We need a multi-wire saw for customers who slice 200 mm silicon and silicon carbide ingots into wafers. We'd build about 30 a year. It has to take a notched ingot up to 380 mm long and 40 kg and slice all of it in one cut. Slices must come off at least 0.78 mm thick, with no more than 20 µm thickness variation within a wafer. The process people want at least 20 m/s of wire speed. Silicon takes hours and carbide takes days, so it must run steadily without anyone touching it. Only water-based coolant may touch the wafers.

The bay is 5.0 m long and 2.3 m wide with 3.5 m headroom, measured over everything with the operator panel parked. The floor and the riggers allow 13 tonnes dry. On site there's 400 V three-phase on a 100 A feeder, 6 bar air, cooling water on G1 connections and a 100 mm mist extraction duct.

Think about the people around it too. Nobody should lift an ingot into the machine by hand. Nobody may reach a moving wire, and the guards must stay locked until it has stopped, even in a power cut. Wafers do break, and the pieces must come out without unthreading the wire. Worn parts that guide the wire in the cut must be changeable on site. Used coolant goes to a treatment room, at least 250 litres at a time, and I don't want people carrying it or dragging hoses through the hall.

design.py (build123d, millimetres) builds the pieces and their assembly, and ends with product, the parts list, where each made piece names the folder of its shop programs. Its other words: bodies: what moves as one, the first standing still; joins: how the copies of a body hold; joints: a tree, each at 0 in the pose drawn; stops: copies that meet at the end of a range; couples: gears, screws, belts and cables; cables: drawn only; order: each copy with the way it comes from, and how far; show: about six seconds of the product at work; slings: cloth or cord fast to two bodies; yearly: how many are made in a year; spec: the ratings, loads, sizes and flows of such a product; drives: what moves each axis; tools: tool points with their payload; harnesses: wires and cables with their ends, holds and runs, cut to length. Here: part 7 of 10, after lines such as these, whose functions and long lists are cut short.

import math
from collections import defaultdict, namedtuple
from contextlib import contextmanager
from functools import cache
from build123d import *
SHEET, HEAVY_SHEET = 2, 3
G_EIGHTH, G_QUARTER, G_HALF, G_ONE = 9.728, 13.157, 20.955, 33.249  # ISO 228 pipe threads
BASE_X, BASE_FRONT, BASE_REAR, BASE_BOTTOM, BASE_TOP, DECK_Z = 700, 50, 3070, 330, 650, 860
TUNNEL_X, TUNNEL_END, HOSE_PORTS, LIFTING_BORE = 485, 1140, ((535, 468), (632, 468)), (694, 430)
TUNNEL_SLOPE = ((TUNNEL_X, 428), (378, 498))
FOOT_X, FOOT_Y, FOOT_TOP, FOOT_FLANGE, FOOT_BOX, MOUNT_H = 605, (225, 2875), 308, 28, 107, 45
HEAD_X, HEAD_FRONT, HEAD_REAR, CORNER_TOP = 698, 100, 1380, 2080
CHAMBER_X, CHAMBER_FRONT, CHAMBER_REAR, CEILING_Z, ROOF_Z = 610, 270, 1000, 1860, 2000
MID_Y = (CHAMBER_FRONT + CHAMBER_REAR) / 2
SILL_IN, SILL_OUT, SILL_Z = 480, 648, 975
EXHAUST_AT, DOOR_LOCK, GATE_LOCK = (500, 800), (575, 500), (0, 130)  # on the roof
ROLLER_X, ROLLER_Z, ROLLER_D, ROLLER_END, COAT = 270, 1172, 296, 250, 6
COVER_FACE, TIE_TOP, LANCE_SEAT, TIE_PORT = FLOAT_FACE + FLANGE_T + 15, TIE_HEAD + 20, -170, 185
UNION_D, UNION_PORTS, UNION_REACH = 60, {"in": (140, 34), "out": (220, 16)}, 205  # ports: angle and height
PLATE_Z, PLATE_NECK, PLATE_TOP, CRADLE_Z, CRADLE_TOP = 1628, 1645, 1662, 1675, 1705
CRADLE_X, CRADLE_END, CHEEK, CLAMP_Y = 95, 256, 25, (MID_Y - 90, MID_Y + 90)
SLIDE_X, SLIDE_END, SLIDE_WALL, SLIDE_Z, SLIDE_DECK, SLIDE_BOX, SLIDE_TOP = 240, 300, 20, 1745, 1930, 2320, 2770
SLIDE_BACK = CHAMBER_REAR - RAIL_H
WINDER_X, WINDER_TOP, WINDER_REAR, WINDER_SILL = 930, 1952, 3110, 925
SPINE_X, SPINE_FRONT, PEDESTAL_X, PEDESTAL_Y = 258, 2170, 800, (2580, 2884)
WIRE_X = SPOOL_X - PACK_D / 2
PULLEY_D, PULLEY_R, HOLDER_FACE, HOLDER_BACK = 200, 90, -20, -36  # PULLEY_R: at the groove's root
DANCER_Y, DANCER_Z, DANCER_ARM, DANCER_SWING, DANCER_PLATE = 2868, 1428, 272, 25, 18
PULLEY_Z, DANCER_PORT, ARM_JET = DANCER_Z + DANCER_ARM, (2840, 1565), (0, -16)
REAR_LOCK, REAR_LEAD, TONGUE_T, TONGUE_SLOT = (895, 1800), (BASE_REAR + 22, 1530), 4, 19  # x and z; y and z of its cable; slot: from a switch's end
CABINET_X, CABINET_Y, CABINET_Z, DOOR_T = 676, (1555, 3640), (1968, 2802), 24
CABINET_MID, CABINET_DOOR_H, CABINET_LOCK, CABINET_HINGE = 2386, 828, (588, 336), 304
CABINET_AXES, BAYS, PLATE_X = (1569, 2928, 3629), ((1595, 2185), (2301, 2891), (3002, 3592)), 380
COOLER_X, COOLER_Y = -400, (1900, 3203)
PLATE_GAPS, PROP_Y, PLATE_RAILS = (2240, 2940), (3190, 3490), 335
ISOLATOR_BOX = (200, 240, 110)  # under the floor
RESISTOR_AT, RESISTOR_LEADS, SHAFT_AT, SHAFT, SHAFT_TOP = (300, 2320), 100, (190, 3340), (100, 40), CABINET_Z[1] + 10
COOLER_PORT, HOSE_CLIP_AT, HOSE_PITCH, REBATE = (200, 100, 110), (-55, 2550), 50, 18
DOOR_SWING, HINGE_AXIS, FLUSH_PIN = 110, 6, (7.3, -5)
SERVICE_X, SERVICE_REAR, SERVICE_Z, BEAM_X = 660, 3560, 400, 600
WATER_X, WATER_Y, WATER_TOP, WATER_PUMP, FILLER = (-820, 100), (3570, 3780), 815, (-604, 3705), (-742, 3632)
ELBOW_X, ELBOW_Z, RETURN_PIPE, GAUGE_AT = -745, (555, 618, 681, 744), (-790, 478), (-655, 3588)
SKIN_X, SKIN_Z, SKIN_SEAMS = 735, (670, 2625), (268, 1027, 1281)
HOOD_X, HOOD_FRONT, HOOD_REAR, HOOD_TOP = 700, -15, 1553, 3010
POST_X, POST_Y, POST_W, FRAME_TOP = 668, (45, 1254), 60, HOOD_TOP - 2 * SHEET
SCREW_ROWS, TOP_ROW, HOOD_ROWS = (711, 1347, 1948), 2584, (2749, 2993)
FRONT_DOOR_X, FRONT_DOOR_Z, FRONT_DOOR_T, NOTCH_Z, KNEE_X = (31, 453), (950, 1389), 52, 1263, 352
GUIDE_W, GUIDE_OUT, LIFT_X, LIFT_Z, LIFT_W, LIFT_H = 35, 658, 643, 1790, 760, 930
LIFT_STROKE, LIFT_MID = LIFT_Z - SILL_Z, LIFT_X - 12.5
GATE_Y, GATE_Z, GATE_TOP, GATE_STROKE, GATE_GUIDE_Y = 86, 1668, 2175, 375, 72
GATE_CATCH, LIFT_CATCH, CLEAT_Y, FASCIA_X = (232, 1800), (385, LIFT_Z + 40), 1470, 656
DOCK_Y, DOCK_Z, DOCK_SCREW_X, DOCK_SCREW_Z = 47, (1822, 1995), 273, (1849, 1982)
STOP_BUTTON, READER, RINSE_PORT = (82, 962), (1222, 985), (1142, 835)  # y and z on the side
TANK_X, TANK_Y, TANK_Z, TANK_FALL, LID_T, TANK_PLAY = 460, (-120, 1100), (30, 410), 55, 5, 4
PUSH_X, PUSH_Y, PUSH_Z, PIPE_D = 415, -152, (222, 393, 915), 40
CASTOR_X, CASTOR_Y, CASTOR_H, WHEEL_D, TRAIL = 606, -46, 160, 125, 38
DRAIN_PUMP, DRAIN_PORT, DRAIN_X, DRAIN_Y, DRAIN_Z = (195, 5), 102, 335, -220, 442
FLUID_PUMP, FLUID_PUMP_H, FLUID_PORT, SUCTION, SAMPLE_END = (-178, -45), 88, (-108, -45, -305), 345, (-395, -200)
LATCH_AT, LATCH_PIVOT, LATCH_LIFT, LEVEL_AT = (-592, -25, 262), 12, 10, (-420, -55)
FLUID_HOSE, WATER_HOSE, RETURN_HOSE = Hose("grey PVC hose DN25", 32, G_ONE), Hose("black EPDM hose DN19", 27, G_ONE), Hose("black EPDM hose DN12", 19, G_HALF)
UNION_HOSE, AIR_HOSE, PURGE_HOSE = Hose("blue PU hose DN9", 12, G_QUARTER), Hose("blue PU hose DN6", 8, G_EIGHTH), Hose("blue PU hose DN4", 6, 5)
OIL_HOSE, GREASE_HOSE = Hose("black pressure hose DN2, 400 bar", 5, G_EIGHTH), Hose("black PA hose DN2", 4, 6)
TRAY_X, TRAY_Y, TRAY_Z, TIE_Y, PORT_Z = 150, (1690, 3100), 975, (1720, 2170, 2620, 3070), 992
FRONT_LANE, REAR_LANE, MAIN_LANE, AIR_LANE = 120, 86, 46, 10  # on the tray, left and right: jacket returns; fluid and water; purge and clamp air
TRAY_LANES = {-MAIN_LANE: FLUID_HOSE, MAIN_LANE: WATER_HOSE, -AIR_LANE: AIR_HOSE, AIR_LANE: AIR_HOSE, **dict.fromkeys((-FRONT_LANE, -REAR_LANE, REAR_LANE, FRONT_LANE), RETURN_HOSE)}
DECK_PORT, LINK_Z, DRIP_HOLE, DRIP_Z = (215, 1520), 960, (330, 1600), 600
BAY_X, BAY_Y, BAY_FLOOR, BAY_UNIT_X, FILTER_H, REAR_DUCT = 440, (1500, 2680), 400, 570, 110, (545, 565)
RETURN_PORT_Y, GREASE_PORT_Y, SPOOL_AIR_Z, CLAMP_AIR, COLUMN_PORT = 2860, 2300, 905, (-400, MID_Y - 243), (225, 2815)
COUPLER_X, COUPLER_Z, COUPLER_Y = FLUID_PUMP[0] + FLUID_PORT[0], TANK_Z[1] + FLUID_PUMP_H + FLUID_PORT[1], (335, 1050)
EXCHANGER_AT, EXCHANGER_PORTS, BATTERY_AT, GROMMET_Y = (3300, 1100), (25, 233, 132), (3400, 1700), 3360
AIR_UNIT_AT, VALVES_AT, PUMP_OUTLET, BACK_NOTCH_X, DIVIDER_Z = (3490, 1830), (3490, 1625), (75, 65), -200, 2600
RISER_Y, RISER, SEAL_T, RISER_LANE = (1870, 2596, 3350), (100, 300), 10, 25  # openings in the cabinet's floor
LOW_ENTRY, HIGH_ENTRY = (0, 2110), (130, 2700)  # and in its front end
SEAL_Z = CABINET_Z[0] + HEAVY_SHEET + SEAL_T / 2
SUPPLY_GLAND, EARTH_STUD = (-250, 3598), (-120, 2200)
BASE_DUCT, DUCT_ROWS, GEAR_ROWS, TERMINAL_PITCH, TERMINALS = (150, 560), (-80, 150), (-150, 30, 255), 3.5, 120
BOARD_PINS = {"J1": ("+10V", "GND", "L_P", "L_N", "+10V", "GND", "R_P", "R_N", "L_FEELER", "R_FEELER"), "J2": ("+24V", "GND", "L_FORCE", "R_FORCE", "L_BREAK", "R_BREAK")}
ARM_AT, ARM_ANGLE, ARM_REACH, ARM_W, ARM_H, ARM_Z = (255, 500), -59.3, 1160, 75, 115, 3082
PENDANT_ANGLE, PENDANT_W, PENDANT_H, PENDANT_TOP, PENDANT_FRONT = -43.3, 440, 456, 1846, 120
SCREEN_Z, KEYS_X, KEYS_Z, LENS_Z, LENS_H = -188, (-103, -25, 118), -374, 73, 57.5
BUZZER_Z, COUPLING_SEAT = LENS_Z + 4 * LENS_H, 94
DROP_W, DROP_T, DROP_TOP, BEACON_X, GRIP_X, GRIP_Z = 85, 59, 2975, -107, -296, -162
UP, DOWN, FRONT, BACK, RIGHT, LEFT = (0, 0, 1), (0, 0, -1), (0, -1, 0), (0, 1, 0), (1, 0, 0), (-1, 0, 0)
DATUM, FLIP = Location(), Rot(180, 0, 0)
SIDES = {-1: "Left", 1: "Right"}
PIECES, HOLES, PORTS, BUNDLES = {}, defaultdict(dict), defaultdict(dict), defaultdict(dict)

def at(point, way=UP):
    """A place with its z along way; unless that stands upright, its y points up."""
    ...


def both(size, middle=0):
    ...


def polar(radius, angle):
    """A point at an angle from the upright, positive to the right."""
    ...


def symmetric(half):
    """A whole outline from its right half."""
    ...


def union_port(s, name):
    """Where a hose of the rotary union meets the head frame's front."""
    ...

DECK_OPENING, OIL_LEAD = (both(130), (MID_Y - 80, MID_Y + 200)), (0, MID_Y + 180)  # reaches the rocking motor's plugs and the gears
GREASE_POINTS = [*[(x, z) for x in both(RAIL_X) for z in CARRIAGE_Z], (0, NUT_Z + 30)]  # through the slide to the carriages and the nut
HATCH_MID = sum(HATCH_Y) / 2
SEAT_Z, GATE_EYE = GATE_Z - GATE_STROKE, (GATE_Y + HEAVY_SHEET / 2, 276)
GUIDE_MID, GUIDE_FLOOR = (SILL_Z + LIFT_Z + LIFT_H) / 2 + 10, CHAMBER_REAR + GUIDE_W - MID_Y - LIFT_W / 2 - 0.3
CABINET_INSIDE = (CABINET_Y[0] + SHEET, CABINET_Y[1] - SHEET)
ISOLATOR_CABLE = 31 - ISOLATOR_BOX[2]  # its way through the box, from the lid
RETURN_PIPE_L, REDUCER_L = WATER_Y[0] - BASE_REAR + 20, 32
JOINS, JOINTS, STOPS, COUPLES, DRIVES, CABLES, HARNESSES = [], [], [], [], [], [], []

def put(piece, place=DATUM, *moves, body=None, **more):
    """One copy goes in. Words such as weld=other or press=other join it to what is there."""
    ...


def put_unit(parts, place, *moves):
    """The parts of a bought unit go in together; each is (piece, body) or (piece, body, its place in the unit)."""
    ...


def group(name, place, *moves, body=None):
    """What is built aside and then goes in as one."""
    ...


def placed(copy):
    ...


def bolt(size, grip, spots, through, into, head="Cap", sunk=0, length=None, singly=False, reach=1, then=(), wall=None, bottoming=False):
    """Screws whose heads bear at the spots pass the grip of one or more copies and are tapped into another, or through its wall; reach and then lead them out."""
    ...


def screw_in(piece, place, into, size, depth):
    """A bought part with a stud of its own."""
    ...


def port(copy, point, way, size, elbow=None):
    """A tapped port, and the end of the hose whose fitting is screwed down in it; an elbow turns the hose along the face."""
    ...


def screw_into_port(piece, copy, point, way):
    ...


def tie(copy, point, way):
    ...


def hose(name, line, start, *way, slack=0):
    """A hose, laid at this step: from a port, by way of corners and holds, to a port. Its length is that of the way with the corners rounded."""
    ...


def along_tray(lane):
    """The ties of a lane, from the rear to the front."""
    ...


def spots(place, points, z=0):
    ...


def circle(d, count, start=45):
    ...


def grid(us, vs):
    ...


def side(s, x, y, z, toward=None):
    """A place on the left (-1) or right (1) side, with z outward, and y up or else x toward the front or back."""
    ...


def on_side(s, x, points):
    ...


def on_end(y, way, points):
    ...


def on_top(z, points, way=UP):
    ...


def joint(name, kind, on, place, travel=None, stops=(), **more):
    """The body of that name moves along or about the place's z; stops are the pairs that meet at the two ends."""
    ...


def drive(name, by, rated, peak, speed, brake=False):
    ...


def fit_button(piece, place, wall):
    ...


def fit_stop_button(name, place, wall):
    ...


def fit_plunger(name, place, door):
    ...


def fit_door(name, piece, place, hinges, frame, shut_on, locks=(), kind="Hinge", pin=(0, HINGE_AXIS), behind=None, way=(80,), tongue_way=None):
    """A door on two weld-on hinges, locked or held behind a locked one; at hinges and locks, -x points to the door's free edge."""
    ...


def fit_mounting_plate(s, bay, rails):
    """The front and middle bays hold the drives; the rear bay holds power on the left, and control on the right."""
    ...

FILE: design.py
def fit_isolator(floor):
    (x, y), height = SUPPLY_GLAND, ISOLATOR_BOX[1]
    place = at((x, y - ISOLATOR_CABLE, CABINET_Z[0] - height / 2), BACK)
    switch = put("Isolator", place, (0, 0, -20))
    bolt(8, HEAVY_SHEET, on_top(CABINET_Z[0] + HEAVY_SHEET, [(u, y + 12) for u in both(70, x)]), floor, switch, reach=200, then=[(0, -200, 0), (1100, 0, 0)])
    put("Supply gland", at((x, y, CABINET_Z[0] - height), DOWN), 20, snap=switch)
    joint("isolator", "hinge", "frame", place, (0, 90), holds_by=[switch, put("Isolator handle", place, 50, body="isolator")])


def fit_cabinet():
    walls, rails = {}, {}
    with group("cabinet", DATUM, 200):
        floor = put("Cabinet floor")
        put("Floor seal", Pos(Z=SEAL_Z - SEAL_T / 2), 40, glue=floor)
        ends = [put(f"Cabinet {end} end", at((0, y, 0), way), 10, weld=floor) for end, y, way in zip(("front", "rear"), CABINET_Y, (FRONT, BACK))]
        for s in SIDES:
            rails[s] = [put("Cabinet rail", at((s * (PLATE_X - 20), CABINET_INSIDE[0], z), BACK), (s * 400, 0, 0), weld=ends) for z in both(PLATE_RAILS, CABINET_MID)]
            walls[s] = put("Cabinet side", Pos(X=s * (CABINET_X - SHEET / 2)), (s * 10, 0, 0), weld=[floor, *ends])
        put("Cable bridge", Pos(Z=CABINET_MID + PLATE_RAILS + 20), 100, weld=[rails[s][1] for s in SIDES])
        put("Earth stud", at((EARTH_STUD[0], CABINET_INSIDE[1], EARTH_STUD[1]), FRONT), 20, weld=ends[1])
        roof = put("Cabinet roof", DATUM, 40, weld=[*ends, *walls.values()])
        put("Hose shaft", Pos(*SHAFT_AT, CABINET_Z[0]), 860, weld=[floor, roof])
    z = CABINET_Z[0] + HEAVY_SHEET
    bolt(10, HEAVY_SHEET, on_top(z, grid(both(205), (1700, 3050))), floor, SPINE, length=35, reach=200)
    for piece, (x, height) in (("Low hood seal", LOW_ENTRY), ("High hood seal", HIGH_ENTRY)):
        put(piece, at((x, CABINET_Y[0], height), FRONT) * Rot(0, 0, 90), 20, glue=ends[0])
    resistor = put("Braking resistor", Pos(*RESISTOR_AT, CABINET_Z[1]), 20)
    bolt(6, SHEET, on_top(CABINET_Z[1] - SHEET, [(RESISTOR_AT[0], y) for y in both(220, RESISTOR_AT[1])], DOWN), roof, resistor, "Button")
    for y in COOLER_Y:
        cooler = put("Roof cooler", Pos(COOLER_X, y, CABINET_Z[1]), 20)
        bolt(6, SHEET, on_top(CABINET_Z[1] - SHEET, grid(both(175, COOLER_X), both(190, y)), DOWN), roof, cooler, "Button", singly=True, then=[(0, 150, 0), (0, 0, -200)])
    for s in SIDES:
        bolt(6, HEAVY_SHEET, on_top(z, [(s * BEAM_X, sum(PROP_Y) / 2)]), floor, f"{SIDES[s]} service cover-1", "Button", reach=200)
        for bay, y in reversed(list(enumerate(CABINET_AXES))):
            fit_mounting_plate(s, bay, rails[s])
            if (s, bay) == (-1, 2):
                fit_isolator(floor)
            place = side(s, CABINET_X + DOOR_T, y, CABINET_MID, BACK if bay else FRONT)
            locks = spots(place, [(-CABINET_LOCK[0], v) for v in both(CABINET_LOCK[1])]) if bay else ()
            put("Door seal", side(s, CABINET_X, sum(BAYS[bay]) / 2, CABINET_MID), 30, glue=walls[s])
            door = f"{SIDES[s].lower()} cabinet door"
            hung = {"kind": "Edge hinge"} if bay else {"kind": "Flush hinge", "pin": FLUSH_PIN, "behind": f"{door} 2", "way": ((0, 2 - REBATE, 0), 80)}
            fit_door(f"{door} {bay + 1}", "Cabinet door" if bay else "Plain cabinet door", place, spots(place, [(0, v) for v in both(CABINET_HINGE)]), walls[s], walls[s], locks, **hung)


def fit_chamber_switch(slot):
    place = slot * Pos(Y=TONGUE_SLOT)
    bolt(6, 38, spots(place, [(-15, -50), (15, -180)], 38), put("Guard switch", place, 20), HEAD, sunk=10)


def fit_gate():
    seat = put("Gate seat", DATUM, (0, -120, 0))
    bolt(6, 20, on_end(HEAD_FRONT - 20, FRONT, symmetric([(36, SEAT_Z - 13), (232, SEAT_Z + 80)])), seat, HEAD, sunk=8)
    fit_chamber_switch(Pos(*GATE_LOCK, ROOF_Z) * Rot(0, 0, 90))
    guides = {}
    for s in SIDES:
        guides[s] = put(f"{SIDES[s]} gate guide", DATUM, (s * 30, 0, 0))
        bolt(6, 20, on_end(HEAD_FRONT - 20, FRONT, grid([s * DOCK_SCREW_X], (1424, 1700, 1915))), guides[s], HEAD, sunk=8)
        if s < 0:
            with group("gate", DATUM, (20, 0, 0), (0, -120, 0), body="gate"):
                gate = put("Gate")
                put("Gate rib", at((0, GATE_Y, 1803), FRONT), 10, weld=gate)
                put("Gate tongue", side(1, GATE_LOCK[0], 0, GATE_TOP), (0, 0, 50), weld=gate)
                handle = put("Gate handle", at((0, GATE_Y, GATE_Z + 18), FRONT), 10)
                bolt(5, HEAVY_SHEET, on_end(GATE_Y + HEAVY_SHEET, BACK, [(x, GATE_Z + 18) for x in both(55)]), gate, handle, "Button", length=8)
    place = at((GATE_CATCH[0], GATE_GUIDE_Y - 4, GATE_CATCH[1]), FRONT)
    bolt(5, 8, spots(place, [(44, y) for y in both(9)], 4), put("Gate catch plate", place, 20), guides[1])
    joint("gate", "slide", "frame", Pos(0, GATE_Y, GATE_Z + 250), (-GATE_STROKE, 0), [(gate, seat), (gate, guides[1])], **fit_plunger("gate plunger", place * Pos(Z=4), gate))
    CABLES.append({"d": 3, "finish": "steel", "through": [["frame", [0, GATE_EYE[0], FRAME_TOP - 200], DOWN], ["gate", [0, GATE_EYE[0], GATE_TOP + GATE_EYE[1] + 10], DOWN]]})
    panel = put("Slot panel", DATUM, (0, -80, 0))
    with group("dock", DATUM, (0, -80, 0)):
        plate = put("Dock plate")
        fork = put("Dock fork", DATUM, (0, -10, 0))
        for s in SIDES:
            cheek = put("Dock cheek", at((0, DOCK_Y - 52, 0), (0, -s, 0)), (0, -40, 0))
            bolt(10, 58, on_end(DOCK_Y - 58, FRONT, grid([s * 98], (1892, 1931, 1969))), [cheek, fork], plate, sunk=8)
    for s in SIDES:
        bolt(6, 18, on_end(GATE_GUIDE_Y - 18, FRONT, grid([s * DOCK_SCREW_X], DOCK_SCREW_Z)), plate, guides[s], sunk=7)
        bolt(6, SHEET, on_end(GATE_GUIDE_Y - 12, FRONT, grid([s * 268], (2280, 2606))) + on_end(GATE_GUIDE_Y - 2, FRONT, [(s * DOCK_SCREW_X, 2010)]), panel, guides[s], "Button")


def fit_lifting_door(s):
    name, x = f"{SIDES[s].lower()} lifting door", LIFT_MID
    top, guides = LIFT_Z + LIFT_H, []
    for e, y in ((1, CHAMBER_FRONT - GUIDE_W), (-1, CHAMBER_REAR + GUIDE_W)):
        guides.append(put("Lift guide", Location(Plane((0, y, GUIDE_MID), x_dir=(s, 0, 0), z_dir=(0, e, 0))), (0, e * 30, 0), (s * 150, 0, 0)))
        bolt(6, 12, on_end(y + 12 * e, (0, e, 0), [(s * x, GUIDE_MID + v) for v in (-750, -180, 180)]), guides[-1], HEAD, sunk=8, length=30)
    apron = put(f"{SIDES[s]} apron", DATUM, (s * 100, 0, 0))
    bolt(6, SHEET, on_side(s, SILL_OUT + SHEET, grid((358, 1005), (708, 935))), apron, HEAD, "Button")
    fit_chamber_switch(Pos(s * DOOR_LOCK[0], DOOR_LOCK[1], ROOF_Z))
    shut = LIFT_STROKE if s > 0 else 0
    with group(name, DATUM, shut + LIFT_H + 40, body=name):
        door = put(f"{SIDES[s]} lifting door", Pos(Z=-shut))
        put("Door tongue", at((0, DOOR_LOCK[1], top - shut), (0, -s, 0)), (0, 0, 70), weld=door)
        put("Door pane", side(s, LIFT_X - SHEET, MID_Y, LIFT_Z + 441 - shut), -30, glue=door)
        place = side(s, LIFT_X, 700, LIFT_Z + 15 - shut)
        handle = put("Lift handle", place, 10)
        bolt(6, SHEET, spots(place * FLIP, grid(both(228), [0]), SHEET), door, handle, "Button")
    way = ((0, 0, 530 if shut else -270), (-1400, 0, 0))  # through the chamber and the open door
    lip = put("Drip lip", Pos(0, MID_Y, -shut) * Rot(0, 0, 90 - 90 * s), (-s * 40, 0, 4), *way, body=name, glue=door)
    bolt(6, 2 * SHEET, spots(place * FLIP, grid(both(228), [-22]), 2 * SHEET), [lip, door], handle, "Button", reach=60, then=way)
    place = at((s * x, MID_Y + LIFT_W / 2 + 0.3, top + 10), FRONT)
    stop = put("Lift stop", place, 20)
    bolt(6, 14, [place * Pos(Z=14)], stop, guides[1], length=30, bottoming=True)
    place = side(s, GUIDE_OUT + 4, *LIFT_CATCH, BACK)
    bolt(6, 8, spots(place, [(-138, y) for y in both(15)], 4), put("Catch plate", place, 80), guides[0], length=30)
    joint(name, "slide", "frame", Pos(s * x, MID_Y, LIFT_Z + LIFT_H / 2 - shut), (shut - LIFT_STROKE, shut), [(door, HEAD), (door, stop)],
          **fit_plunger(f"{name} plunger", place * Pos(Z=4), door))
    CABLES.append({"d": 3, "finish": "steel", "through": [["frame", [s * x, MID_Y, FRAME_TOP - 200], DOWN], [name, [s * x, MID_Y, top], DOWN]]})


def fit_hood_frame():
    members, z = defaultdict(dict), FRAME_TOP - 20
    place = Pos(*EXHAUST_AT, 0)
    with group("exhaust", place, 20):
        flange = put("Exhaust flange", place, -10, weld=put("Exhaust pipe", place))
    bolt(6, 5, spots(place, circle(130, 3), ROOF_Z + 5), flange, HEAD, singly=True)
    with group("hood frame", DATUM, 1000):
        plate = put("Pivot plate", Pos(*ARM_AT, FRAME_TOP))
        cross = [put("Hood cross rail", at((POST_W / 2 - POST_X, y, z), RIGHT), (0, 0, -50), weld=plate) for y in both(110, ARM_AT[1])]
        for s in SIDES:
            x, own = s * POST_X, members[s]
            own["rail"] = put("Hood side rail", at((x, POST_Y[0] + POST_W / 2, z), BACK), (s * 10, 0, 0), weld=cross)
            own["posts"] = [put("Hood post", Pos(x, y, CORNER_TOP + 8), (s * 70, 0, 0), weld=own["rail"]) for y in POST_Y]
            own["feet"] = [put("Hood foot", Pos(x, y, CORNER_TOP) * Rot(0, 0, 180 * k), -10, weld=own["posts"][k]) for k, y in enumerate(POST_Y)]
            own["stub"] = put("Hood rear rail", at((x, POST_Y[1] + POST_W / 2, z), BACK), 10, weld=own["posts"][1])
            own["channel"] = put(f"{SIDES[s]} cladding rail", DATUM, (s * 10, 0, 0), weld=own["posts"])
            own["bosses"] = [put("Fascia boss", at((s * FASCIA_X, POST_Y[0] - POST_W / 2, row), FRONT), 10, weld=own["posts"][0]) for row in HOOD_ROWS]
        front = put("Hood cross rail", at((POST_W / 2 - POST_X, POST_Y[0], z), RIGHT), (0, 0, 50), weld=[members[s]["posts"][0] for s in SIDES])
        put("Hood cross rail", at((POST_W / 2 - POST_X, HOOD_REAR - SHEET - POST_W / 2, z), RIGHT), (0, 0, 50), weld=[members[s]["stub"] for s in SIDES])
    for s in SIDES:
        for foot, y, e in zip(members[s]["feet"], POST_Y, (1, -1)):
            bolt(10, 8, on_top(CORNER_TOP + 8, [(s * POST_X, y + e * v) for v in (70, 135)]), foot, HEAD, length=35)
        place = Pos(s * POST_X, MID_Y, FRAME_TOP - 40) * Rot(0, 0, 90 - 90 * s)
        bolt(6, 6, spots(place * FLIP, [(0, y) for y in both(85)], 6), put("Balancer", place, (s * 120, 0, 0)), members[s]["rail"])
    place = Pos(0, POST_Y[0], FRAME_TOP - 40) * Rot(0, 0, -90)
    bolt(6, 6, spots(place * FLIP, [(0, y) for y in both(85)], 6), put("Balancer", place, (0, -120, 0)), front)
    roof = put("Hood roof", DATUM, 220)
    for s in SIDES:
        bolt(6, SHEET, on_top(FRAME_TOP + SHEET, [(s * (POST_X - 10), y) for y in both(450, sum(POST_Y) / 2)]), roof, members[s]["rail"], "Button")
    return members


def fit_cladding(s, frame):
    name, out = SIDES[s].lower(), (s * 100, 0, 0)

    def screws(x, points, panel, into):
        bolt(6, SHEET, on_side(s, x, points), panel, into, "Button")

    tall = put(f"{SIDES[s]} tall panel", DATUM, (s * 40, 0, 0))
    screws(HOOD_X, grid((1361, 1536), HOOD_ROWS[1:]), tall, frame["stub"])
    screws(HOOD_X, grid(both(62, CLEAT_Y), [1980]), tall, f"Panel cleat-{1 + (s > 0)}")
    screws(HOOD_X, grid([1300], SCREW_ROWS[:2]), tall, HEAD)
    hood = put(f"{SIDES[s]} hood panel", DATUM, out)
    screws(HOOD_X, grid((473, 933), HOOD_ROWS[1:]), hood, frame["rail"])
    for y, post in zip(POST_Y, frame["posts"]):
        screws(HOOD_X, grid([y], HOOD_ROWS), hood, post)
    with group(f"{name} side panel", DATUM, out):
        panel = put(f"{SIDES[s]} side panel")
        put("Door button", side(s, SKIN_X, *READER), 25, snap=panel)
        put("Rinse port", side(s, SKIN_X, *RINSE_PORT), 25, snap=panel)
    screws(SKIN_X, grid((1167, 1266), SCREW_ROWS) + grid([1062], (SCREW_ROWS[2], 2053)), panel, HEAD)
    screws(SKIN_X, grid((1167, 1266), [TOP_ROW]), panel, frame["channel"])
    knee = put(f"{SIDES[s]} knee panel", DATUM, (0, -120, 0))
    bolt(6, SHEET, on_end(HEAD_FRONT - SHEET, FRONT, grid([s * (KNEE_X + 18)], (846, 886))), knee, HEAD, "Button")
    with group(f"{name} corner panel", DATUM, (s * 70, 0, 0), (0, -300, 0)):
        corner = put(f"{SIDES[s]} corner panel")
        fit_stop_button(f"{name} stop button", side(s, SKIN_X, *STOP_BUTTON), SHEET)
    screws(SKIN_X, grid((24, 140), SCREW_ROWS) + grid([234], (SCREW_ROWS[2], 2053)), corner, HEAD)
    screws(SKIN_X, grid((24, 140), [TOP_ROW]), corner, frame["channel"])
    middle = sum(SKIN_SEAMS[:2]) / 2
    screws(SKIN_X, grid(both(322, middle), (2488, TOP_ROW)), put("Upper panel", side(s, SKIN_X, middle, 0), 100), frame["channel"])
    magnet = screw_in("Door magnet", at((s * 70, HEAD_FRONT, FRONT_DOOR_Z[0] + 45), FRONT), HEAD, 8, 14)
    hinges = [Location(Plane((s * (FRONT_DOOR_X[1] + 2), 0, z), x_dir=(s, 0, 0), z_dir=FRONT)) for z in (1044, 1295)]
    fit_door(f"{name} front door", f"{SIDES[s]} front door", DATUM, hinges, corner, magnet)


def fit_fascia(frame):
    fascia = put("Fascia", DATUM, (0, -60, 0))
    for s in SIDES:
        for row, boss in zip(HOOD_ROWS, frame[s]["bosses"]):
            bolt(6, SHEET, on_end(HOOD_FRONT, FRONT, [(s * FASCIA_X, row)]), fascia, boss, "Button")


def fit_pendant():
    arm = Pos(*ARM_AT, 0) * Rot(0, 0, ARM_ANGLE)
    seat, drop = arm * Pos(Z=FRAME_TOP + SHEET), arm * Pos(X=ARM_REACH)
    top = drop * Pos(Z=PENDANT_TOP) * Rot(0, 0, PENDANT_ANGLE - ARM_ANGLE)
    along = Plane(arm).x_dir
    base = put("Arm joint base", seat, 20)
    bolt(8, 7, spots(seat, circle(120, 4), 5), [base, "Hood roof-1"], "Pivot plate-1", sunk=7, length=25)
    with group("pendant arm", DATUM, 100, body="pendant arm"):
        head = put("Arm joint head", seat)
        tube = put("Arm tube", arm * at((50, 0, ARM_Z), RIGHT), 110)
        elbow = put("Arm elbow", drop * Pos(Z=ARM_Z), along * 90)
        for into, places in ((head, (80, 125)), (elbow, (ARM_REACH - 205, ARM_REACH - 165))):
            bolt(6, 4, spots(arm, [(x, 0) for x in places], ARM_Z + ARM_H / 2), tube, into, "Button")
        hanging = put("Drop tube", drop * Pos(Z=PENDANT_TOP + 2), -70)
        bolt(6, 4, [drop * spot for spot in on_end(DROP_T / 2, BACK, grid(both(24), [DROP_TOP - 35]))], hanging, elbow, "Button")
    with group("pendant", DATUM, -70, body="pendant"):
        housing = put("Pendant housing", top)
        ring, spigot = put_unit([("Coupling ring", None), ("Coupling spigot", "pendant arm", Rot(0, 0, ARM_ANGLE - PENDANT_ANGLE))], top, -80, Plane(top).y_dir * -200)
        bolt(6, 6, spots(top, grid(both(56), both(35))), housing, ring)
        lenses = [(f"{colour} lens", None, Pos(Z=LENS_Z + LENS_H * k)) for k, colour in enumerate(("Blue", "Green", "Amber", "Red"))]
        put_unit([("Beacon stem", None), *lenses, ("Buzzer", None, Pos(Z=BUZZER_Z))], top * Pos(X=BEACON_X), 20)
        put("Panel nut", top * Pos(BEACON_X, 0, -6), -20)
        face = top * at((0, -PENDANT_FRONT, 0), FRONT)
        with group("pendant front", face, 70):
            front = put("Pendant front", face)
            screen = face * Pos(0, SCREEN_Z, -10)
            bolt(5, 3, spots(screen * FLIP, grid(both(166), both(110)), 3), put("Touch panel", screen, -10), front, "Button", length=8, bottoming=True)
            fit_stop_button("pendant stop button", face * Pos(KEYS_X[0], KEYS_Z, -2), 8)
            fit_button("Start button", face * Pos(KEYS_X[1], KEYS_Z, -2), 8)
            fit_button("Override knob", face * Pos(KEYS_X[2], KEYS_Z, -2), 8)
        bolt(5, 10, spots(face * FLIP, grid(both(PENDANT_W / 2 - 14), (20, PENDANT_H - 20)), 20), housing, front, sunk=84, length=16, bottoming=True)
        with group("grip holder", top, Plane(top).x_dir * -20):
            holder = put("Grip holder", top)
            for x in both(26, GRIP_X):
                put("Cord hook", top * Pos(x, 12 - PENDANT_FRONT, GRIP_Z - SHEET), -10, weld=holder)
        bolt(5, SHEET, [top * side(-1, PENDANT_W / 2 + SHEET, 40 - PENDANT_FRONT, GRIP_Z - v) for v in (25, 70)], holder, housing, "Button", length=8)
        grip, _ = put_unit([("Enabling grip", None, Pos(GRIP_X, 31 - PENDANT_FRONT, GRIP_Z)), ("Grip cord", None)], top, Plane(top).y_dir * -200)
        JOINS.append([grip, holder, "rests"])
    bolt(6, 4, [drop * spot for spot in on_end(DROP_T / 2, BACK, grid(both(24), [PENDANT_TOP + 37]))], hanging, spigot, "Button")
    joint("pendant arm", "hinge", "frame", seat, (-60, 60), holds_by=[base, head])
    joint("pendant", "hinge", "pendant arm", top, (-90, 90), holds_by=[spigot, ring])


def fit_castor(kind, wall, turn, bracket):
    place = wall * Pos(X=CASTOR_X - TANK_X) * Rot(0, 0, turn)
    wheel = at((TRAIL * (kind == "Swivel"), 0, WHEEL_D / 2 - CASTOR_H), FRONT)
    fork, _ = put_unit([(f"{kind} castor fork", None), (f"{kind} castor wheel", None, wheel)], place, Plane(wall).x_dir * 200)
    bolt(8, 4, spots(place * FLIP, grid(both(40), both(32)), 4), fork, bracket, singly=True)

def fit_trolley():
    lid_z, latch = TANK_Z[1], Pos(*LATCH_AT)
    for s in SIDES:
        place = at((s * TUNNEL_X, 600, 360), (-s, 0, 0))
        bolt(8, 12, spots(place, [(x, 0) for x in both(300)], 12), put("Trolley guide", place, 30), BASE, sunk=13 - TANK_PLAY)
        buffer = screw_in("Buffer", at((s * 380, TUNNEL_END, 370), FRONT), BASE, 8, 14)
    screw_into_port("Docking socket", BASE, (COUPLER_X, TUNNEL_END, COUPLER_Z), FRONT)
    put("Docking receptacle", at((-BASE_DUCT[0], TUNNEL_END, BASE_DUCT[1]), FRONT), 60, glue=BASE)
    put("Drip spout", at((0, TUNNEL_END, DRIP_Z), FRONT), 35, glue=BASE)
    liner = put("Splash liner", DATUM, (0, -1150, 0))
    bolt(6, SHEET, [at((TUNNEL_SLOPE[1][0] - SHEET, y, 575), LEFT) for y in (200, 1000)], liner, BASE, "Button")
    place = at((LATCH_AT[0], FOOT_Y[0] - FOOT_BOX, LATCH_AT[2] - 47), FRONT)
    keeper = put("Latch keeper", place, 100)
    bolt(8, 18, [place * FLIP * Pos(Z=18)], "Foot-1", keeper, length=40)
    with group("trolley", DATUM, (0, -1450, 0), body="trolley"):
        shell = put("Tank shell")
        walls = [put("Tank side", Pos(X=s * (TANK_X - HEAVY_SHEET / 2)), (s * 10, 0, 0), weld=shell) for s in SIDES]
        lid = put("Tank lid", DATUM, 10, weld=[shell, *walls])
        stand = put("Box stand", DATUM, 10, weld=lid)
        put("Level bracket", DATUM, 10, weld=lid)
        stay = put("Pipe stay", at((COUPLER_X, COUPLER_Y[1] - 18, COUPLER_Z), BACK), (0, 0, 10), weld=lid)
        put("Docking connector", at((-BASE_DUCT[0], COUPLER_Y[1] - 13, BASE_DUCT[1]), BACK), 40, snap=stay)
        lugs = [put("Push bar lug", Pos(s * PUSH_X, PUSH_Y, z), (0, -10, 0), weld=shell) for s in SIDES for z in PUSH_Z[:2]]
        put("Push bar", Pos(Y=PUSH_Y), 200, weld=lugs)
        castors = []
        for s, wall in zip(SIDES, walls):
            for kind, place, on in (("Swivel", Pos(s * TANK_X, CASTOR_Y, CASTOR_H) * Rot(0, 0, 90 - 90 * s), wall), ("Fixed", Pos(s * 230, TANK_Y[1], CASTOR_H) * Rot(0, 0, 90), shell)):
                castors.append((kind, place, 180, put("Castor bracket", place, Plane(place).x_dir * 10, weld=on)))
        post = put("Latch post", latch, 140, weld=castors[0][3])
        for castor in castors:
            fit_castor(*castor)
        put("Level sensor", Pos(*LEVEL_AT, lid_z), 440)
        place = Pos(*DRAIN_PUMP, lid_z)
        pump = put_unit([("Drain pump case", None), ("Drain pump rotor", "drain pump")], place, 700)
        bolt(8, 10, spots(place, circle(160, 4), 10), pump[0], lid, length=16, singly=True, reach=20)
        joint("drain pump", "hinge", "trolley", place)
        drive("drain pump", pump, 2.5, 5.5, 17100)
        with group("drain line", DATUM, (0, -30, 0)):
            end = at((DRAIN_X, DRAIN_Y, DRAIN_Z), RIGHT)
            pipe, outlet = put("Drain pipe"), at((DRAIN_PUMP[0], DRAIN_PUMP[1] - DRAIN_PORT, DRAIN_Z), FRONT)
            flange = put("Pipe flange", outlet, -15, weld=pipe)
            put("Drain coupling", end, 10, weld=pipe)
            valve = put_unit([("Drain valve body", None), ("Drain valve plug", "drain valve")], end * Pos(Z=155), 20)
            put("Claw coupling", end * Pos(Z=255) * Rot(0, 0, 90), 20)
        bolt(8, 8, spots(outlet, [(x, 0) for x in both(32)], 8), flange, pump[0], length=25, then=[(0, 0, 120), (0, -300, 0)])
        joint("drain valve", "hinge", "trolley", end * Pos(Z=50 + 155) * Rot(-90, 0, 0), (0, 90), holds_by=valve)
        place = at((*FLUID_PUMP, lid_z + FLUID_PUMP_H), FRONT)
        pump = put_unit([("Fluid pump case", None), ("Fluid pump rotor", "fluid pump")], place, (0, 0, 700))
        bolt(8, 10, on_top(lid_z + 10, grid(both(65, FLUID_PUMP[0]), [FLUID_PUMP[1] + 282])), pump[0], lid, length=16)
        joint("fluid pump", "hinge", "trolley", place)
        drive("fluid pump", pump, 7.3, 16, 17100)
        with group("sample line", DATUM, (0, -30, 0), (-30, 0, 0), (0, -500, 0)):
            pipe, outlet = put("Sample pipe"), place * Pos(*FLUID_PORT)
            flange = put("Pipe flange", outlet, -15, weld=pipe)
            put("Pipe cap", at((*SAMPLE_END, outlet.position.Z), LEFT), 10, weld=pipe)
        bolt(8, 8, spots(outlet, [(x, 0) for x in both(32)], 8), flange, pump[0], length=25, then=[(0, 0, 600)])
        outlet = at((COUPLER_X, COUPLER_Y[0], COUPLER_Z), BACK)
        with group("supply line", DATUM, (0, 10, 0), (0, 0, 400)):
            pipe = put("Supply pipe", outlet)
            flange = put("Pipe flange", outlet, -15, weld=pipe)
            put("Docking plug", outlet * Pos(Z=COUPLER_Y[1] - COUPLER_Y[0]), 10, weld=pipe)
        bolt(8, 8, spots(outlet, [(x, 0) for x in both(32)], 8), flange, pump[0], length=25, then=[(0, 0, 600)])
        box = put("Junction box", at((25, -108, 665), FRONT), 20)
        bolt(6, HEAVY_SHEET, on_end(HEAVY_SHEET - 108, BACK, [(-25, 715), (65, 615)]), stand, box, "Button")
        for piece, place, reach, into in (("Trolley plug", at((-51, -140, 655), LEFT), 57, box), ("Signal plug", at((-92, -80, 632), LEFT), 37, stand)):
            bolt(4, 5, spots(place, [(0, y) for y in both(reach)], 5), put(piece, place, 10), into, length=16)
    with group("latch", latch, (0, 4.5, 10), (-35, 0, 0), (0, -50, 0), (0, 0, 120), body="latch"):
        hook = put("Latch hook", latch)
        put("Latch pedal", latch, 10, weld=hook)
    screw_in("Latch pivot", latch * at((5.2, 0, 0), LEFT), post, 10, 22)
    joint("latch", "hinge", "trolley", latch * at((0, 0, 0), RIGHT), (0, LATCH_LIFT), [(hook, keeper), (hook, "Foot-1")], holds_by="hand")
    joint("trolley", "slide", "frame", at((0, 600, 360), FRONT), (0, 1400), [(shell, buffer)], comes_out=True, after={"latch": LATCH_LIFT})


def exchanger_port(s, upper, plant=False):
    """The machine's fluid passes the front pair of ports, plant water the rear pair, against it."""
    across_ports, along_ports, mouth = EXCHANGER_PORTS
    point = (s * (SERVICE_X - HEAVY_SHEET - mouth), both(across_ports, EXCHANGER_AT[0])[plant], both(along_ports, EXCHANGER_AT[1])[upper])
    return port(f"Heat exchanger-{1 + (s > 0)}", point, (-s, 0, 0), G_HALF if plant else G_ONE)


def lead(end, reach):
    """The corner that a hose runs to, straight out of its port."""
    return tuple(Vector(end["at"]) + Vector(end["out"]) * reach)


def lay_main_line(name, s):
    """From a heat exchanger along the tray to the flow meter on the head frame."""
    lane, start = s * MAIN_LANE, exchanger_port(s, True)
    meter = screw_into_port("Flow meter", HEAD, (lane, HEAD_REAR, PORT_Z), BACK)
    hose(name, TRAY_LANES[lane], start, lead(start, 300), (lane, 3330, 1200), (lane, 3280, PORT_Z), *along_tray(lane), port(meter, (lane, HEAD_REAR + 100, PORT_Z), BACK, G_ONE))


def lay_deck_link(name, line, s):
    x, y = s * DECK_PORT[0], DECK_PORT[1]
    hose(name, line, port(BASE, (x, y, DECK_Z), UP, line.port), (x, y, LINK_Z), port(HEAD, (x, HEAD_REAR, LINK_Z), BACK, line.port), slack=-10 if line.d > 10 else -30)


def lay_cutting_fluid():
    # 150 L/min at 4 bar, of which the line takes 3.4 with a clean filter: trolley, docking coupling, check valve, filter, left heat exchanger, flow meter, nozzles, trough, trolley
    x, z, inlet = -BAY_UNIT_X, BAY_FLOOR + FILTER_H, exchanger_port(-1, False)
    dirty, clean = (port("Fluid filter-1", (x, HATCH_MID + 310 * e, z), (0, e, 0), G_ONE) for e in both(1))
    hose("Fluid to filter", FLUID_HOSE, port("Check valve-1", (x, BAY_Y[0] + 70, z), BACK, G_ONE), dirty)
    hose("Fluid to exchanger", FLUID_HOSE, clean, *[(-REAR_DUCT[0], y, REAR_DUCT[1]) for y in (BAY_Y[1], 3200)], (-300, 3240, 640), lead(inlet, 240), inlet)
    lay_main_line("Fluid to nozzles", -1)


def lay_tempering_water():
    # 40 L/min at 3 bar: tank, pump, right heat exchanger, flow meter, then four jackets and two rollers side by side, and back to the tank
    (x, y), z, inlet = WATER_PUMP, WATER_TOP + PUMP_OUTLET[1], exchanger_port(1, False)
    outlet = port("Water pump case-1", (x + PUMP_OUTLET[0], y, z), RIGHT, G_ONE)
    hose("Water to exchanger", WATER_HOSE, outlet, (BACK_NOTCH_X - 130, y, z), (BACK_NOTCH_X + 260, inlet["at"][1], z), inlet)
    lay_main_line("Water to bearings", 1)
    tap, gauge = port("Water pump case-1", (x + 48, y - 23, z), FRONT, 5), port("Pressure gauge-1", (GAUGE_AT[0] + 11, GAUGE_AT[1], z), RIGHT, 5)
    hose("Water to gauge", PURGE_HOSE, tap, (x + 48, GAUGE_AT[1], z), gauge, slack=-25)
    for lane, z, name in zip((-FRONT_LANE, -REAR_LANE, REAR_LANE, FRONT_LANE), reversed(ELBOW_Z), ("Left front", "Left rear", "Right rear", "Right front")):
        elbow = {"on": f"Water elbow-{ELBOW_Z.index(z) + 1}", "by": "fitting", "at": [ELBOW_X, WATER_Y[0] - 95, z], "out": FRONT}
        grommet = {"by": "Hose grommet-1", "at": [-SERVICE_X - 3, GROMMET_Y, z], "along": RIGHT}
        hose(f"{name} jacket return", RETURN_HOSE, elbow, (ELBOW_X, GROMMET_Y, z), grommet, (lane - 150, GROMMET_Y, z), (lane, 3260, PORT_Z - 20), *along_tray(lane),
             port(HEAD, (lane, HEAD_REAR, PORT_Z), BACK, G_HALF), slack=10)
    lay_deck_link("Roller return to base", RETURN_HOSE, -1)
    x, z = RETURN_PIPE
    hose("Roller return to tank", RETURN_HOSE, port(BASE, (-BASE_X, RETURN_PORT_Y, z), LEFT, G_HALF), (x, RETURN_PORT_Y, z),
         port("Return reducer-1", (x, WATER_Y[0] - RETURN_PIPE_L - REDUCER_L, z), FRONT, G_HALF))
    for s in SIDES:
        for name, (angle, height) in UNION_PORTS.items():
            (u, v), y, wall = polar(1, angle), MID_Y - COVER_FACE - height, union_port(s, name)
            union = port(f"Union body-{1 + (s > 0)}", (s * ROLLER_X + u * UNION_D / 2, y, ROLLER_Z + v * UNION_D / 2), (u, 0, v), G_QUARTER)
            hose(f"{SIDES[s]} roller water {name}", UNION_HOSE, port(HEAD, wall, FRONT, G_QUARTER), (wall[0], y, wall[2]), union)


def lay_plant_water():
    # Plant water comes and goes at two ports G1 on the right; it takes the heat from both exchangers and the roof coolers
    for y in both(35, BATTERY_AT[0]):
        port("Water battery-1", (SERVICE_X - HEAVY_SHEET + 25, y, BATTERY_AT[1]), RIGHT, G_ONE)
    battery = lambda circuit, upper: port("Water battery-1", (SERVICE_X - HEAVY_SHEET - 60, BATTERY_AT[0] + 60 * circuit, both(25, BATTERY_AT[1])[upper]), LEFT, G_HALF)
    for upper, name in ((True, "to"), (False, "from")):
        start, end = battery(0, upper), exchanger_port(-1, upper, True)
        hose(f"Plant water {name} fluid exchanger", RETURN_HOSE, start, lead(start, 250), lead(end, 250 if upper else 600), end)
        start, end, reach = battery(1, not upper), exchanger_port(1, upper, True), 110 if upper else 200
        hose(f"Plant water {name} water exchanger", RETURN_HOSE, start, lead(start, reach + 70), lead(end, reach), end)
    # The coolers are fed over the roof, so that no water joint lies inside the cabinet
    (out, apart, high), (x, y), roof = COOLER_PORT, HOSE_CLIP_AT, CABINET_Z[1]
    front_out, front_in, rear_out, rear_in = (port(f"Roof cooler-{k}", (COOLER_X + out, v, roof + high), RIGHT, G_HALF) for k, u in enumerate(COOLER_Y, 1) for v in both(apart, u))
    near, far = ([(u, y - 250, roof + 20), {"by": "glue", "on": "Cabinet roof-1", "at": [u, y, roof + RETURN_HOSE.d / 2 + 0.5], "along": BACK}, (u, y + 250, roof + 20)] for u in both(HOSE_PITCH / 2, x))
    (up, down), y = both(HOSE_PITCH / 2, SHAFT_AT[0]), SHAFT_AT[1]
    shaft = lambda u: [(u, y, CABINET_Z[0] - 40), (u, y, SHAFT_TOP + 10)]
    start, end = battery(-1, False), battery(-1, True)
    hose("Plant water to coolers", RETURN_HOSE, start, (up, y, start["at"][2]), *shaft(up), (up, y, roof + high + 20), lead(rear_in, 120), rear_in)
    hose("Plant water between coolers", RETURN_HOSE, front_in, lead(front_in, 120), *near, lead(rear_out, 120), rear_out)
    hose("Plant water from coolers", RETURN_HOSE, front_out, lead(front_out, 170), *far, (down, y - 240, roof + high + 20), (down, y, roof + high + 20), *reversed(shaft(down)),
         (down, y, end["at"][2]), end)


def lay_air():
    # 6 bar from the plant through the filter regulator to six valves, one of them spare
    y, z = AIR_UNIT_AT
    port("Air unit-1", (-SERVICE_X - 33, y + 35, z), BACK, G_HALF)
    start, end = port("Air unit-1", (-SERVICE_X - 33, y - 35, z), FRONT, G_QUARTER), port("Valve terminal-1", (-SERVICE_X - 11, y - 45, VALVES_AT[1] + 55), FRONT, G_QUARTER)
    hose("Air to valves", UNION_HOSE, start, lead(start, 110), lead(end, 100), end)
    valve = lambda k, line: port("Valve terminal-1", (-SERVICE_X, VALVES_AT[0], VALVES_AT[1] + 20 * k - 50), RIGHT, line.port)
    start, end = valve(0, AIR_HOSE), port(SPINE, (0, WINDER_REAR - SHEET, SPOOL_AIR_Z), BACK, G_EIGHTH)
    hose("Air to spool seals", AIR_HOSE, start, lead(start, 300), lead(end, 380), end)
    for k, lane, name in ((1, -AIR_LANE, "Air to roller seals"), (2, AIR_LANE, "Air to clamp")):
        start = valve(k, AIR_HOSE)
        hose(name, AIR_HOSE, start, lead(start, 350 + 30 * k), (lane, 3400, PORT_Z + 60), *along_tray(lane), port(HEAD, (lane, HEAD_REAR, PORT_Z), BACK, G_EIGHTH))
    for k, s in enumerate(SIDES, 1):
        plate, arm, back = f"{SIDES[s]} dancer plate-1", f"Dancer arm-{k}", s * (WIRE_X + HOLDER_BACK)
        start, end = valve(2 + k, PURGE_HOSE), port(plate, (s * SPINE_X, *DANCER_PORT), (-s, 0, 0), 5)
        hose(f"Air to {SIDES[s].lower()} dancer", PURGE_HOSE, start, lead(start, 350), (s * 60, WINDER_REAR, 1640), lead(end, 170), end)
        face, bottom = s * (SPINE_X + DANCER_PLATE), 1482
        hose(f"{SIDES[s]} dancer loop", PURGE_HOSE, port(plate, (face, *DANCER_PORT), (s, 0, 0), 5, DOWN), (face + s * 8, DANCER_PORT[0], bottom), (back - s * 8, DANCER_Y, bottom),
             tie(arm, (back - s * 3.1, DANCER_Y, 1550), UP), port(arm, (back, DANCER_Y, PULLEY_Z + ARM_JET[1]), (-s, 0, 0), 5, DOWN))


def lay_feed_lines():
    # Air drives the booster, whose coolant lifts both clamp pistons against their springs; the divider greases the carriages and the nut
    deck, back = SLIDE_DECK + SLIDE_WALL, SLIDE_BACK - 30
    start, end = port(HEAD, (*CLAMP_AIR, ROOF_Z), UP, G_EIGHTH), port("Clamp booster-1", (-80, CLAMP_AIR[1], deck + 70), UP, G_EIGHTH)
    hose("Air to booster", AIR_HOSE, start, lead(start, 400), lead(end, 380), end)
    start, end = port("Clamp booster-1", (125, CLAMP_AIR[1], deck + 38), RIGHT, G_EIGHTH), port("Clamp cylinder case-2", (0, CLAMP_Y[1] + 38, CRADLE_TOP + 46), BACK, G_EIGHTH)
    seal = {"by": DECK_SEAL, "after": DECK_SEAL, "at": [*OIL_LEAD, deck + SEAL_T / 2], "along": DOWN}
    hose("Coolant to clamp", OIL_HOSE, start, lead(start, 70), (170, MID_Y, deck + 80), (*OIL_LEAD, deck + 80), seal, (0, OIL_LEAD[1] + 30, deck - 100), lead(end, 80), end, slack=10)
    hose("Coolant between cylinders", OIL_HOSE, *[port(f"Clamp cylinder case-{k + 1}", (0, CLAMP_Y[k] + 38 * e, CRADLE_TOP + 46), (0, e, 0), G_EIGHTH) for k, e in ((1, -1), (0, 1))])
    start, end = port(HEAD, (COLUMN_PORT[0], CHAMBER_REAR, COLUMN_PORT[1]), FRONT, G_EIGHTH), port("Grease divider-1", (0, back - 30, DIVIDER_Z), FRONT, G_EIGHTH)
    hose("Grease to divider", OIL_HOSE, start, (150, 700, COLUMN_PORT[1]), lead(end, 200), end)
    for k, (x, z) in enumerate(GREASE_POINTS, 1):
        s, end = math.copysign(1, x), port("Feed slide-1", (x, back, z), FRONT, 6)
        outlet = ((s * 22, back - 18, DIVIDER_Z + math.copysign(30, z - DIVIDER_Z)), (s, 0, 0)) if x else ((0, back - 18, DIVIDER_Z - 40), DOWN)
        start = port("Grease divider-1", *outlet, 6)
        hose(f"Grease to point {k}", GREASE_HOSE, start, lead(start, 40), lead(end, 50), end, slack=10)


def lay_grease_supply():
    z = RETURN_PIPE[1]
    hose("Grease to base", OIL_HOSE, port("Grease pump-1", (BAY_UNIT_X, HATCH_MID + 80, z), BACK, G_EIGHTH), (BAY_UNIT_X, GREASE_PORT_Y, z),
         port(BASE, (BAY_X, GREASE_PORT_Y, z), RIGHT, G_EIGHTH), slack=-40)
    lay_deck_link("Grease to head", OIL_HOSE, 1)


# ---------------------------------------------------------------- wiring
Cable = namedtuple("Cable", "kind d bend")  # bend: the inside radius, in diameters
End = namedtuple("End", "copy by at out row pitch", defaults=(None, None))
Hold = namedtuple("Hold", "kind copy at along off", defaults=((0, 0, 0),))  # a tie, a seal, a glued clip, or a fork in a duct; off: from the face toward the bundle
Link = namedtuple("Link", "cable nets amps stops")
ROLLER_CABLE, WINDER_CABLE, SMALL_CABLE = Cable("orange 4x10 screened cable", 17, 5), Cable("orange 4x4 screened cable", 12, 5), Cable("orange 4x1 screened cable", 7.5, 5)
BRAKE_CABLE, ENCODER_CABLE, BUS_CABLE = Cable("orange 6x0.75 screened chain cable", 8, 5), Cable("green 8x0.25 screened chain cable", 7, 5), Cable("Cat6", 6, 4)
SUPPLY_CABLE, PUMP_CABLE, TROLLEY_CABLE = Cable("4x35 cable", 28, 5), Cable("4x1.5 cable", 7.5, 3), Cable("7x1.5 cable", 9, 3)
PENDANT_CABLE, SENSOR_CABLE = Cable("10x0.5 robot cable", 9, 3), Cable("4x0.14 screened cable", 3.5, 5)
WIRE_35, WIRE_16, WIRE_10, WIRE_6, WIRE_2, WIRE_1, CONTROL_WIRE = (Cable(f"{mm2} mm2", d, 2) for mm2, d in ((35, 10.5), (16, 7.5), (10, 6), (6, 4.8), (2.5, 3.5), (1.5, 3), (0.5, 2)))
PHASES, MOTOR_CORES, BRAKE_CORES, DC_24 = ("L1", "L2", "L3"), ("U", "V", "W", "PE"), ("BR+", "BR-"), ("+24V", "0V")
ENCODER_CORES, TWO_CHANNELS, BRIDGE_CORES = ("+5V", "GND", "CLK+", "CLK-", "DATA+", "DATA-", "T+", "T-"), ("S11", "S12", "S21", "S22"), ("EXC+", "EXC-", "OUT+", "OUT-")
LOCK_CORES = (*TWO_CHANNELS, "S-LOCK", "0V")
POWER_COLOURS = ("brown", "black", "grey", "white", "red", "violet")
SIGNAL_COLOURS = ("white", "brown", "green", "yellow", "grey", "pink", "blue", "red", "black", "violet")  # DIN 47100
PLUG_LENGTHS = {"M40": 90, "M23": 64, "M17": 52, "M12": 40, "M8": 30, "RJ45": 22, "D-sub 15": 34, "pluggable 5.08": 10, "pluggable 3.81": 10, "J1": 10, "J2": 10,
                "ring M10": 13, "ring M5": 8, "ferrule": 5, "strip": 0, "lead": 0, "open": 0}
FIELD = []  # each core on the signal terminals: the end on their cabinet side, net and amps
AUXILIARY, CONTROLLER, SAFETY, FUSES, TERMINAL_ROW = "Breaker-3", "Controller-1", "Safety relay-1", "Fuse terminals-1", "Terminal row-1"
LOWER_RAIL, UPPER_RAIL = both(PLATE_RAILS, CABINET_MID)
GEAR_MID, GEAR_X, GAP_Y, OVER_PLATES = sum(BAYS[2]) / 2, PLATE_X + HEAVY_SHEET, PLATE_GAPS[1], CABINET_MID + 382


def rounded(vector):
    return tuple(round(v, 3) + 0 for v in vector)


def socket(copy, by, point, out, row=None, pitch=None):
    """Where a cable ends, in the piece's own coordinates."""
    place = placed(copy)[1]
    turn = lambda way: way and rounded((place * Pos(*way)).position - place.position)
    return End(copy, by, rounded((place * Pos(*point)).position), turn(out), turn(row), pitch)


def ahead(end, reach):
    return rounded(Vector(end.at) + Vector(end.out) * reach)


def level(end, z):
    return (*end.at[:2], z)


def link(cable, nets, amps, *stops):
    """A cable, or one wire for each net, from an end by way of corners and holds to an end."""
    return Link(cable, tuple(nets), amps, stops)


def named(device, cores):
    return [core if core == "PE" else f"{device} {core}" for core in cores]


def is_wire(cable):
    return cable.kind.endswith("mm2")


def bundle(links):
    sizes = sorted(d for one in links for d in [one.cable.d] * (len(one.nets) if is_wire(one.cable) else 1))
    return round(2 * max(1.2 * math.hypot(*sizes) * (len(sizes) > 1), sum(sizes[-2:]))) / 2


def stretches(links):
    """The tree of a harness: for each pair of neighbouring ends and holds, the corners between them and the links that pass."""
    tree, forks = {}, dict.fromkeys(stop for one in links for stop in one.stops if isinstance(stop, Hold) and stop.kind == "duct").keys()
    for one in links:
        last, corners = one.stops[0], []
        for stop in one.stops[1:]:
            if not isinstance(stop, (End, Hold)):
                corners.append(stop)
                continue
            between = [fork for fork in forks if {last, stop} <= forks and fork.copy == last.copy == stop.copy and (fork.at[1] - last.at[1]) * (stop.at[1] - fork.at[1]) > 0]
            for fork in [*sorted(between, key=lambda fork: abs(fork.at[1] - last.at[1])), stop] * (stop != last):
                tree.setdefault((fork, last) if (fork, last) in tree else (last, fork), (corners, []))[1].append(one)
                last, corners = fork, []
    for fork in forks:  # where nothing branches off, it is only a corner
        meeting = [pair for pair in tree if fork in pair]
        if len(meeting) == 2:
            passing = tree[meeting[0]][1]
            (a, before), (b, after) = ((pair[0], tree.pop(pair)[0]) if pair[1] == fork else (pair[1], tree.pop(pair)[0][::-1]) for pair in meeting)
            tree[a, b] = ([*before, fork.at, *reversed(after)], passing)
    return tree


def cut_length(points, radius):
    """Along the points, with each corner rounded as far as its legs allow."""
    legs = [Vector(b) - Vector(a) for a, b in zip(points, points[1:])]
    length = sum(leg.length for leg in legs)
    for k, (a, b) in enumerate(zip(legs, legs[1:])):
        turn = math.radians(a.get_angle(b))
        room = min(a.length / (1 + (k > 0)), b.length / (1 + (k + 2 < len(legs))))
        length -= min(radius, room / max(math.tan(turn / 2), 1e-6)) * (2 * math.tan(turn / 2) - turn)
    return math.ceil(length - 0.01)


def end_entry(end, pins):
    if end.by in BOARD_PINS:
        return {"board": end.copy, "ref": end.by}
    entry = {"on": end.copy, "by": f"{end.by} {pins}" if end.by.startswith(("M", "pluggable")) else end.by, "at": end.at, "along" if end.by == "strip" else "out": end.out,
             "row": end.row, "pitch": end.pitch, "keyed": "label" * end.by.startswith(("M", "D-sub")), "fitted_in_place": end.by in ("D-sub 15", "RJ45")}
    return {key: value for key, value in entry.items() if value}


def hold_entry(hold, d):
    """Also notes the slots or the hole that the holding piece needs."""
    entry = {"at": rounded(Vector(hold.at) + Vector(hold.off) * (d / 2 + 0.2)), "along": hold.along}
    if hold.kind in ("tie", "seal"):
        piece, origin = placed(hold.copy)
        place = origin.inverse() * (Location(Plane(hold.at, x_dir=hold.along, z_dir=hold.off)) if hold.kind == "tie" else Pos(*hold.at))
        key = rounded(place.position)
        BUNDLES[piece][key] = (place, max(d, BUNDLES[piece].get(key, (place, d))[1]))
        entry["tie" if hold.kind == "tie" else "by"] = hold.copy
    if hold.kind == "glue":
        entry |= {"by": "glue", "on": hold.copy}
    if hold.copy == DECK_SEAL:  # closed round the cables once they are plugged
        entry["after"] = DECK_SEAL
    return entry
